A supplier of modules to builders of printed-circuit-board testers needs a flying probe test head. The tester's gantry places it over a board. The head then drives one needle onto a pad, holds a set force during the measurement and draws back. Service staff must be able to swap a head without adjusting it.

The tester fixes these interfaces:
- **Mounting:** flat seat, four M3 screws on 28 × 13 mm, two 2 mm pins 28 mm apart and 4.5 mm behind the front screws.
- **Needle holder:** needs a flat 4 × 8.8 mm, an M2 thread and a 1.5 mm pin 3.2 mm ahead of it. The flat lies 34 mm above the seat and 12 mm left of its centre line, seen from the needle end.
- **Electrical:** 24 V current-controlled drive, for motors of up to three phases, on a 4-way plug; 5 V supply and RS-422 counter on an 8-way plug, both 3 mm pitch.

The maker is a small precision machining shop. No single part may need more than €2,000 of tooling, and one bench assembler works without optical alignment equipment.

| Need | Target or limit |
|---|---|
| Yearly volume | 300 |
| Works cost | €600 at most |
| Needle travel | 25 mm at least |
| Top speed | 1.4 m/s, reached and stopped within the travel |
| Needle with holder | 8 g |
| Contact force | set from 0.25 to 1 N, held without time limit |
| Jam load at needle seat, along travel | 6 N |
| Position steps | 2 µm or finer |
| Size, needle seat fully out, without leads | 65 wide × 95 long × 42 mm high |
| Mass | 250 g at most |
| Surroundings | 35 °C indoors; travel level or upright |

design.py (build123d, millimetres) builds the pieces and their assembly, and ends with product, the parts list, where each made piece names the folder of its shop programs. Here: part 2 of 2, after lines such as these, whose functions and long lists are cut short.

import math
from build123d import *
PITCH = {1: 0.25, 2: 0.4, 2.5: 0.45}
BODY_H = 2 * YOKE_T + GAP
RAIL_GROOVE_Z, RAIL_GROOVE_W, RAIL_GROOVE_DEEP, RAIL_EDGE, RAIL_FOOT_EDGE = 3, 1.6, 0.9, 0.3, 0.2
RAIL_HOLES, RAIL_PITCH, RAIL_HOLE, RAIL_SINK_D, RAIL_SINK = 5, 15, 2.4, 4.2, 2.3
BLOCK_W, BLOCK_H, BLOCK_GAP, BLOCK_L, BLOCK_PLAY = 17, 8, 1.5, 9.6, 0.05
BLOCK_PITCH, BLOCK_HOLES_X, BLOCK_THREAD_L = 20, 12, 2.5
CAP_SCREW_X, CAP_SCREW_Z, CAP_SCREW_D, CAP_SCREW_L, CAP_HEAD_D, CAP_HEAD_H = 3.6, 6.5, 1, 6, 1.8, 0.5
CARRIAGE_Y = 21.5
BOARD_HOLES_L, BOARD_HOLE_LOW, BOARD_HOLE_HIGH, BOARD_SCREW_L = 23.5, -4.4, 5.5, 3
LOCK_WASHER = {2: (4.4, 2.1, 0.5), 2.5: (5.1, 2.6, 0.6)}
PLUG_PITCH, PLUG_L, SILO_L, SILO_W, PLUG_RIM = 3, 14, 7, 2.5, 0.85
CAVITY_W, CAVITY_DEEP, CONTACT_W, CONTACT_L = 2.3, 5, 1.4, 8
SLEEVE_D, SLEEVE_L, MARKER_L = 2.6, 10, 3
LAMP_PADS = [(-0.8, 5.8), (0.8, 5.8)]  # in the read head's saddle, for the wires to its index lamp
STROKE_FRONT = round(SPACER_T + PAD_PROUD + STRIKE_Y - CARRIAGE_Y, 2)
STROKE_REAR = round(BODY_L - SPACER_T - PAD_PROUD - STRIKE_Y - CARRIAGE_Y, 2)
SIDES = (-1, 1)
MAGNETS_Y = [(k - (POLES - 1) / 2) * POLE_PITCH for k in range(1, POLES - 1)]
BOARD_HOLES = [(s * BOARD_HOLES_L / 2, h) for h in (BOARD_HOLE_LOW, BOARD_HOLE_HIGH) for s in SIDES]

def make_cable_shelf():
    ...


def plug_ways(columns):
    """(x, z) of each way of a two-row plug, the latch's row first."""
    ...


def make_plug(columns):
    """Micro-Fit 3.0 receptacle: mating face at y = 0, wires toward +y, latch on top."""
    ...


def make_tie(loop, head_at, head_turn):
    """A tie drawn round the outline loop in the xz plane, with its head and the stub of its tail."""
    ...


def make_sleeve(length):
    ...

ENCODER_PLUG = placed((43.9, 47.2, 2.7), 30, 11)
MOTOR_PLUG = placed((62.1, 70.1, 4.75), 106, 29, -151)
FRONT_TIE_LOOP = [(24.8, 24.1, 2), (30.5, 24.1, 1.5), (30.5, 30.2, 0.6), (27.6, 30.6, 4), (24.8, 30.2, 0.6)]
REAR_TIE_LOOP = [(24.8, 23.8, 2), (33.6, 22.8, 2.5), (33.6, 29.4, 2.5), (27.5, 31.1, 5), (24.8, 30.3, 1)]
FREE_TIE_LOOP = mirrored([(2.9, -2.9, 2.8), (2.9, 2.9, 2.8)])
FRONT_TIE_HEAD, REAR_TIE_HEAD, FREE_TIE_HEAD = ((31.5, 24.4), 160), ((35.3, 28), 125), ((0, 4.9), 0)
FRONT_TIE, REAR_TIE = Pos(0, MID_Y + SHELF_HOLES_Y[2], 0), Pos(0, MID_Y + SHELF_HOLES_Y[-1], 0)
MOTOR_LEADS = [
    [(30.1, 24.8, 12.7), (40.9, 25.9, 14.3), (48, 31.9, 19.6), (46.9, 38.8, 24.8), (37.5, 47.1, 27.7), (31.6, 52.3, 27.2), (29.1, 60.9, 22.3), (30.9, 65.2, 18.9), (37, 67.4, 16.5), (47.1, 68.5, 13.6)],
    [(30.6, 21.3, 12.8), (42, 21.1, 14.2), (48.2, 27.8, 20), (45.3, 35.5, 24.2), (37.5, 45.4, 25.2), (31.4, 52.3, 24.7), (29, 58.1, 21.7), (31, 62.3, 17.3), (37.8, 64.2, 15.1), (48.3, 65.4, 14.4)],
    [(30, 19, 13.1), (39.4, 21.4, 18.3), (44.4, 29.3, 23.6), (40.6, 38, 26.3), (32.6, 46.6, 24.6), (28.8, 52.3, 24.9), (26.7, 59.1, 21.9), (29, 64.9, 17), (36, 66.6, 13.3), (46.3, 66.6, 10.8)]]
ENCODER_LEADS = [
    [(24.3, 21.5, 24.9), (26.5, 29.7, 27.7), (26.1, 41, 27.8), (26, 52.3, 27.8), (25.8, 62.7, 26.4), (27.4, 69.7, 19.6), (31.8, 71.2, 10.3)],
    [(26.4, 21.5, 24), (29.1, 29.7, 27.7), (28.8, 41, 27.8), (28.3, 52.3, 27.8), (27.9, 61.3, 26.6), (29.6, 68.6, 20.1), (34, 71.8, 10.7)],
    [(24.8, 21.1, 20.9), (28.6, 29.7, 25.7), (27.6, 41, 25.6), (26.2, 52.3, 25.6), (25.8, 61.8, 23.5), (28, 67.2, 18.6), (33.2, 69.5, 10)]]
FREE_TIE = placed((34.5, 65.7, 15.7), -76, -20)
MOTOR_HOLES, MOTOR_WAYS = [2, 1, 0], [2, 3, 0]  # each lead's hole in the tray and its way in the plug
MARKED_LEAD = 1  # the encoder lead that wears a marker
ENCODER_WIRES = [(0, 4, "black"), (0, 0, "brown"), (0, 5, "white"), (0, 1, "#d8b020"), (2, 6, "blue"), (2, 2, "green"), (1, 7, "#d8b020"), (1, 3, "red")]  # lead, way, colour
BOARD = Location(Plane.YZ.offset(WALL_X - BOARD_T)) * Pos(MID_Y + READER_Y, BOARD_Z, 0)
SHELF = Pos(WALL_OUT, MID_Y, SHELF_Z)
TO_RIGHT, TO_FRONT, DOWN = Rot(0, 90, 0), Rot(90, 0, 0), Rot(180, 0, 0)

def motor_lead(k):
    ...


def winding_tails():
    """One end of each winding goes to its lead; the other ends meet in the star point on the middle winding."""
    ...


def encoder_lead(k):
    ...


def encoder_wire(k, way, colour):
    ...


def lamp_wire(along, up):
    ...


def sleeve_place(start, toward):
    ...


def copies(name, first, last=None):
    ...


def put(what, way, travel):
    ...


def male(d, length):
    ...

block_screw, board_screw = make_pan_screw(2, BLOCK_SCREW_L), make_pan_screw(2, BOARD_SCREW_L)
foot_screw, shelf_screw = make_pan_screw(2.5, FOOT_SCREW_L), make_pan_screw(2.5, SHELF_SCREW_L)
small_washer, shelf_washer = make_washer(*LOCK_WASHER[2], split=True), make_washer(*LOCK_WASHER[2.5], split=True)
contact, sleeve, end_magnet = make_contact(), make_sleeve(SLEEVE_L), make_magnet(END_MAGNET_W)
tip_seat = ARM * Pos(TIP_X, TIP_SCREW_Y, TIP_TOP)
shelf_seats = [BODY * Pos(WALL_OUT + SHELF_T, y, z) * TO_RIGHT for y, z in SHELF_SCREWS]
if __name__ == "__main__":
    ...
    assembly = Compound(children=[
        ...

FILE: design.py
        *[BOARD * Pos(x, y, 0) * DOWN * board_screw for x, y in BOARD_HOLES],  # Board screw
        SHELF * make_cable_shelf(),  # Cable shelf-1
        *[seat * shelf_washer for seat in shelf_seats],  # Shelf washer
        *[seat * Pos(0, 0, LOCK_WASHER[2.5][2]) * shelf_screw for seat in shelf_seats],  # Shelf screw
        FRONT_TIE * make_tie(FRONT_TIE_LOOP, *FRONT_TIE_HEAD),  # Front tie-1
        REAR_TIE * make_tie(REAR_TIE_LOOP, *REAR_TIE_HEAD),  # Rear tie-1
        FREE_TIE * make_tie(FREE_TIE_LOOP, *FREE_TIE_HEAD),  # Lead tie-1
        *[sleeve_place(lead[-1], lead[-2]) * sleeve for lead in MOTOR_LEADS],  # Marker sleeve
        sleeve_place(*ENCODER_LEADS[MARKED_LEAD][-2:]) * make_sleeve(MARKER_L),  # Encoder marker-1
        MOTOR_PLUG * make_plug(2),  # Motor plug-1
        *[MOTOR_PLUG * Pos(plug_ways(2)[k][0], PLUG_L - CAVITY_DEEP, plug_ways(2)[k][1]) * contact for k in MOTOR_WAYS],  # Motor contact
        ENCODER_PLUG * make_plug(4),  # Encoder plug-1
        *[ENCODER_PLUG * Pos(x, PLUG_L - CAVITY_DEEP, z) * contact for x, z in plug_ways(4)],  # Encoder contact
    ])

    ALUMINIUM = {"material": "aluminium 6061-T6", "finish": "clear anodised aluminium"}
    NICKEL = "nickel"
    GUIDE = "profile rail miniature 7, 70 long, with two short carriages, 0.94 kN each"
    TIE = {"bought": "cable tie 2.5 x 100, nylon, 80 N", "material": "pa66", "finish": "black plastic", "grams": 0.2, "flexible": True}
    MOTOR_PLUG_NAME = "Micro-Fit 3.0 receptacle plug, 4 ways, with crimp contacts, 250 V 5 A"
    ENCODER_PLUG_NAME = "Micro-Fit 3.0 receptacle plug, 8 ways, with crimp contacts, 250 V 5 A"
    UP, BENEATH, RIGHT, LEFT, FRONT, REAR = [0, 0, 1], [0, 0, -1], [1, 0, 0], [-1, 0, 0], [0, -1, 0], [0, 1, 0]
    blocks = [*copies("Guide block", 1, 2), *copies("End cap", 1, 4), *copies("Cap screw", 1, 8)]
    inner = len(MAGNETS_Y)
    lower_row, upper_row = ([f"End magnet-{2 * k + 1}", *copies("Magnet", k * inner + 1, (k + 1) * inner), f"End magnet-{2 * k + 2}"] for k in (0, 1))

    product = {
        "name": "Flying probe test head, left, short bracket",
        "yearly": 300,
        "part_of": "flying probe board tester",
        "pieces": {
            "Lower yoke": {"folder": "lower_yoke", "material": "mild steel S235", "finish": NICKEL},
            "Upper yoke": {"folder": "upper_yoke", "material": "mild steel S235", "finish": NICKEL},
            "Spacer": {"folder": "spacer", **ALUMINIUM},
            "Carriage": {"folder": "carriage", **ALUMINIUM},
            "Probe arm": {"folder": "probe_arm", **ALUMINIUM, "material": "aluminium 7075-T6"},
            "Side bracket": {"folder": "side_bracket", **ALUMINIUM},
            "Cable shelf": {"folder": "cable_shelf", "material": "mild steel S235", "finish": NICKEL},
            "Coil tray": {"folder": "coil_tray", "material": "PC", "finish": "#c4b6a4 plastic"},
            "Stop pad": {"folder": "stop_pad", "material": "rubber NBR", "finish": "black rubber"},
            "Encoder board": {"folder": "encoder_board", "material": "FR4", "finish": "#8fa070 plastic"},
            "Magnet": {"bought": "linear motor magnet, NdFeB N48, 18 x 6 x 4", "material": "neodymium", "finish": "#3c3836 paint", "grams": 3.2},
            "End magnet": {"bought": "linear motor magnet, NdFeB N48, 18 x 5 x 4", "material": "neodymium", "finish": "#3c3836 paint", "grams": 2.7},
            # The windings are no stock part: a coil winder makes them to order
            "Winding": {"bought": "linear motor winding, air core, 192 turns of 0.25 self-bonding wire, class F, 3.1 ohm, 1.4 W", "material": "copper", "finish": "copper", "grams": 3.8},
            "Potting": {"bought": "epoxy potting resin, class F", "material": "epoxy resin", "finish": "#c4b090 plastic", "grams": 1.1},
            "Insert": {"bought": "INSERT M2x4"},
            "Rail": {"bought": GUIDE, "material": "bearing steel", "finish": NICKEL, "grams": 15.4},
            "Guide block": {"bought": GUIDE, "material": "bearing steel", "finish": "ground steel", "grams": 5.8,
                            "threads": [{"male": False, "d": 2, "pitch": PITCH[2], "from": [s * BLOCK_HOLES_X / 2, 0, BLOCK_H], "to": [s * BLOCK_HOLES_X / 2, 0, BLOCK_H - BLOCK_THREAD_L]} for s in SIDES]
                            + [{"male": False, "d": CAP_SCREW_D, "pitch": PITCH[CAP_SCREW_D], "from": [s * CAP_SCREW_X, -BLOCK_L / 2, CAP_SCREW_Z], "to": [s * CAP_SCREW_X, BLOCK_L / 2, CAP_SCREW_Z]} for s in SIDES]},
            "End cap": {"bought": GUIDE, "material": "acetal (POM)", "finish": "black plastic", "grams": 0.5},
            "Cap screw": {"bought": GUIDE, "material": "stainless steel", "finish": "stainless steel", "grams": 0.04, "threads": male(CAP_SCREW_D, CAP_SCREW_L)},
            "Scale": {"bought": "reflective glass encoder scale, 20 micron pitch, with index, 36 long", "material": "glass", "finish": "#241c1a paint", "grams": 0.4},
            # The read gap is 2.2; shoulder, dowels and pegs hold it to about 0.15, most of which is the board's thickness
            "Read head": {"bought": "optical linear encoder read head, 1 micron, A B and index, with solder pins and locating pegs, 5 V 40 mA", "material": "epoxy", "finish": "#94a574 plastic", "grams": 0.9},
            "Dowel": {"bought": "ISO2338 2x5"},
            "Needle pin": {"bought": "slotted spring pin ISO 8752 1.5 x 5", "material": "spring steel", "finish": "stainless steel", "grams": 0.04},
            # Steel screws without a lock washer carry a nylon locking patch, as liquid locker would craze the tray; it is left undrawn
            "Yoke screw": {"bought": "ISO7045 M2x4", "finish": "stainless steel"},
            "Block screw": {"bought": "ISO7045 M2x3", "finish": "stainless steel"},
            "Needle screw": {"bought": "ISO7045 M2x5", "finish": "stainless steel"},
            "Pack screw": {"bought": "ISO4762 M2x5", "finish": "stainless steel"},
            "Arm screw": {"bought": "ISO7045 M2x8", "finish": "stainless steel"},
            "Shelf screw": {"bought": "ISO7045 M2.5x5", "finish": "stainless steel"},
            "Foot screw": {"bought": "ISO7045 M2.5x10", "finish": "stainless steel"},
            "Rail screw": {"bought": "ISO4762 M2x5", "finish": "blackened steel"},
            "Board screw": {"bought": "nylon pan head screw M2 x 3", "material": "pa66", "finish": "#ddd2bc plastic", "grams": 0.03, "threads": male(2, BOARD_SCREW_L)},
            "Small lock washer": {"bought": "spring lock washer M2, DIN 127 B", "material": "stainless steel", "finish": "stainless steel", "grams": 0.04},
            "Shelf washer": {"bought": "spring lock washer M2.5, DIN 127 B", "material": "stainless steel", "finish": "stainless steel", "grams": 0.07},
            "Needle washer": {"bought": "small washer M2, DIN 433", "material": "stainless steel", "finish": "stainless steel", "grams": 0.03},
            "Front tie": TIE, "Rear tie": TIE, "Lead tie": TIE,
            "Marker sleeve": {"bought": "cable marker sleeve 2.4 x 10", "material": "polyolefin", "finish": "#efe2d0 plastic", "grams": 0.03},
            "Encoder marker": {"bought": "cable marker sleeve 2.4 x 3", "material": "polyolefin", "finish": "white plastic", "grams": 0.01},
            "Motor plug": {"bought": MOTOR_PLUG_NAME, "material": "pa66", "finish": "black plastic", "grams": 0.5},
            "Motor contact": {"bought": MOTOR_PLUG_NAME, "material": "phosphor bronze", "finish": "tin", "grams": 0.07},
            "Encoder plug": {"bought": ENCODER_PLUG_NAME, "material": "pa66", "finish": "black plastic", "grams": 0.9},
            "Encoder contact": {"bought": ENCODER_PLUG_NAME, "material": "phosphor bronze", "finish": "tin", "grams": 0.07},
        },
        "bodies": {
            "frame": ["Lower yoke-1"],
            "slide": [*blocks, "Carriage-1", "Scale-1", "Coil tray-1", "Potting-1", *copies("Winding", 1, 3), *copies("Insert", 1, 4), *copies("Dowel", 5, 8),
                      *copies("Block screw", 1, 4), *copies("Pack screw", 1, 4), "Probe arm-1", *copies("Arm screw", 1, 2), *copies("Small lock washer", 1, 3),
                      "Needle washer-1", "Needle screw-1", "Needle pin-1"],
        },
        "joins": [
            *[[name, "Lower yoke-1", "glue"] for name in lower_row],
            *[[name, "Upper yoke-1", "glue"] for name in upper_row],
            *[[f"Stop pad-{k}", f"Spacer-{k}", "glue"] for k in (1, 2)],
            *[[f"Dowel-{k + up}", f"Spacer-{k}", "press"] for k in (1, 2) for up in (0, 2)],
            *[[name, "Carriage-1", "press"] for name in copies("Dowel", 5, 8)],
            *[[name, "Side bracket-1", "press"] for name in copies("Dowel", 9, 10)],
            *[[name, "Coil tray-1", "glue"] for name in (*copies("Winding", 1, 3), "Potting-1")],
            *[[name, "Coil tray-1", "press"] for name in copies("Insert", 1, 4)],  # their knurls are melted in
            ["Needle pin-1", "Probe arm-1", "press"],  # the pin is 1.7 across when free, and is drawn closed
            ["Scale-1", "Carriage-1", "glue"], ["Read head-1", "Encoder board-1", "solder"],
            ["Front tie-1", "Cable shelf-1", "tie"], ["Rear tie-1", "Cable shelf-1", "tie"],
        ],
        "joints": [{"name": "z", "type": "slide", "on": "frame", "moves": "slide", "at": [0, CARRIAGE_Y, BODY_H + RAIL_GROOVE_Z], "axis": REAR, "range": [STROKE_FRONT, STROKE_REAR]}],
        "stops": [{"joint": "z", "at": STROKE_FRONT, "between": ["Coil tray-1", "Stop pad-1"]}, {"joint": "z", "at": STROKE_REAR, "between": ["Coil tray-1", "Stop pad-2"]}],
        # 0.33 T in the gap gives 3.3 N/A of amplitude: 0.6 A rated and 1.8 A peak. The rating holds at standstill, where one winding may take
        # 1.35 W of the pack's 2 W: it then rises 54 K, to 89 C in a 35 C host, under the tray's 120 C. The peak adds 7 K in the one second that the drive allows it.
        # With the axis upright, weight (0.6 N), contact (1 N) and drag (0.1 N) take 1.7 N; the peak leaves 89 m/s2. On an upright board the axis lies level.
        "drives": [{"joint": "z", "by": ["Magnet-2", "Winding-2"], "rated": 2, "peak": 6, "speed": 1400, "brake": False}],
        "tools": [{"on": "Probe arm-1", "at": list(tip_seat.position), "payload_kg": 0.008}],
        # Motor rail: 24 V, 0.6 A rated and 1.8 A peak, from the host's current-controlled three-phase drive, which limits the heat of each phase by its own current.
        #   The host's door switch and stop button cut it, after the 40 ms that the probe takes to draw back; the drive then shorts the windings, and an upright slide sinks at about 0.2 m/s.
        #   Windings U, V, W, in star: three high-flex leads to the 4-way plug (5 A a way), each 0.25 mm2 of 0.05 copper alloy strands in silicone, with 60 or more of free loop.
        # Encoder rail: 5 V, 0.2 A, from the host, on the 8-way plug.
        #   Read head: its pins are soldered through the encoder board, whose RS-422 driver sends A, B and index to the host's counter.
        #   Three leads to the 8-way plug: supply with the index pair, the A pair, the B pair.
        # There is no brake, return spring, fan or stop button on the head. The needle, its insulating holder and its test lead are fitted on the host.
        "cables": [*winding_tails(), *[motor_lead(k) for k in range(3)], *[encoder_lead(k) for k in range(3)], *[encoder_wire(*wire) for wire in ENCODER_WIRES], *[lamp_wire(*pad) for pad in LAMP_PADS]],
        "order": [
            {"put": ["Lower yoke-1"]},
            # Every other magnet first, all with the same pole up, and then those between them
            *[put(lower_row[k::2], RIGHT, 30) for k in (0, 1)],
            *[step for k, inward in ((1, REAR), (2, FRONT)) for step in (
                {"group": f"spacer {k}", "steps": [{"put": [f"Spacer-{k}"]}, put([f"Stop pad-{k}"], inward, 5), put([f"Dowel-{k}"], BENEATH, 6), put([f"Dowel-{k + 2}"], UP, 6)]},
                put([f"@spacer {k}"], UP, 20))],
            put(copies("Yoke screw", 1, 4), BENEATH, 8),
            {"group": "upper track", "steps": [{"put": ["Upper yoke-1"]}, *[put(upper_row[k::2], RIGHT, 30) for k in (0, 1)]]},
            put(["@upper track"], UP, 20),
            put(copies("Yoke screw", 5, 8), UP, 8),
            {"put": ["Rail-1"], "path": [[0.5, 0, 0], [0, 0, 10]]},  # set down beside the shoulder, and pushed against it while its screws are tightened
            put(copies("Rail screw", 1, RAIL_HOLES), UP, 10),
            put(blocks, FRONT, 45),
            {"group": "coil pack", "steps": [{"put": ["Coil tray-1"]}, put(copies("Insert", 1, 4), UP, 6), *[put([name], UP, 8) for name in copies("Winding", 1, 3)],
                                              {"put": ["Potting-1"], "in_place": "poured"}]},
            put(["@coil pack"], RIGHT, 40),
            {"group": "carriage", "steps": [{"put": ["Carriage-1"]}, put(copies("Dowel", 5, 6), BENEATH, 6), put(copies("Dowel", 7, 8), FRONT, 6), put(["Scale-1"], RIGHT, 10)]},
            put(["@carriage"], UP, 25),
            put(copies("Block screw", 1, 4), UP, 8),
            put(copies("Pack screw", 1, 4), UP, 25),
            {"group": "arm", "steps": [{"put": ["Probe arm-1"]}, put(["Needle pin-1"], UP, 6), put(["Needle washer-1"], UP, 5), put(["Small lock washer-3"], UP, 5), put(["Needle screw-1"], UP, 8)]},
            put(["@arm"], FRONT, 10),
            put(copies("Small lock washer", 1, 2), FRONT, 15),
            put(copies("Arm screw", 1, 2), FRONT, 22),
            {"group": "reader", "steps": [{"put": ["Encoder board-1"]}, put(["Read head-1"], LEFT, 8)]},
            {"group": "bracket", "steps": [{"put": ["Side bracket-1"]}, put(copies("Dowel", 9, 10), LEFT, 6), put(["@reader"], LEFT, 15), put(copies("Board screw", 1, 4), LEFT, 12)]},
            put(["@bracket"], RIGHT, 20),
            put(copies("Foot screw", 1, 2), RIGHT, 15),
            put(["Cable shelf-1"], RIGHT, 10),
            put(copies("Shelf washer", 1, 4), RIGHT, 20),
            put(copies("Shelf screw", 1, 4), RIGHT, 20),
            {"put": ["Front tie-1", "Rear tie-1", "Lead tie-1"], "in_place": "tied"},
            *[{"put": [name], "in_place": "threaded"} for name in (*copies("Marker sleeve", 1, 3), "Encoder marker-1")],
            # The contacts are crimped on the wires first and then snapped into the housings
            put(["Motor plug-1", *copies("Motor contact", 1, 3)], RIGHT, 20),
            put(["Encoder plug-1", *copies("Encoder contact", 1, 8)], [1, -1, 0], 30),
        ],
        "show": [
            {"move": {"z": STROKE_REAR - 1}, "seconds": 0.9}, {"move": {"z": 2}, "seconds": 0.6}, {"move": {"z": 0}, "seconds": 0.5}, {"move": {"z": 0}, "seconds": 0.3},
            {"move": {"z": 10}, "seconds": 0.4}, {"move": {"z": 2}, "seconds": 0.3}, {"move": {"z": 0}, "seconds": 0.5}, {"move": {"z": 0}, "seconds": 0.3},
            {"move": {"z": STROKE_REAR - 1}, "seconds": 0.8}, {"move": {"z": 2}, "seconds": 0.7}, {"move": {"z": 0}, "seconds": 0.5},
        ],
        "spec": {"grams": 200, "volts": 24, "work": [{"drive": "z", "by": "motor", "out": "z", "travel": STROKE_REAR - STROKE_FRONT, "newtons": 1, "rated": 2}],
                 "loads": [{"on": "Probe arm-1", "newtons": 6, "way": REAR, "at": list(tip_seat.position)}]},
    }
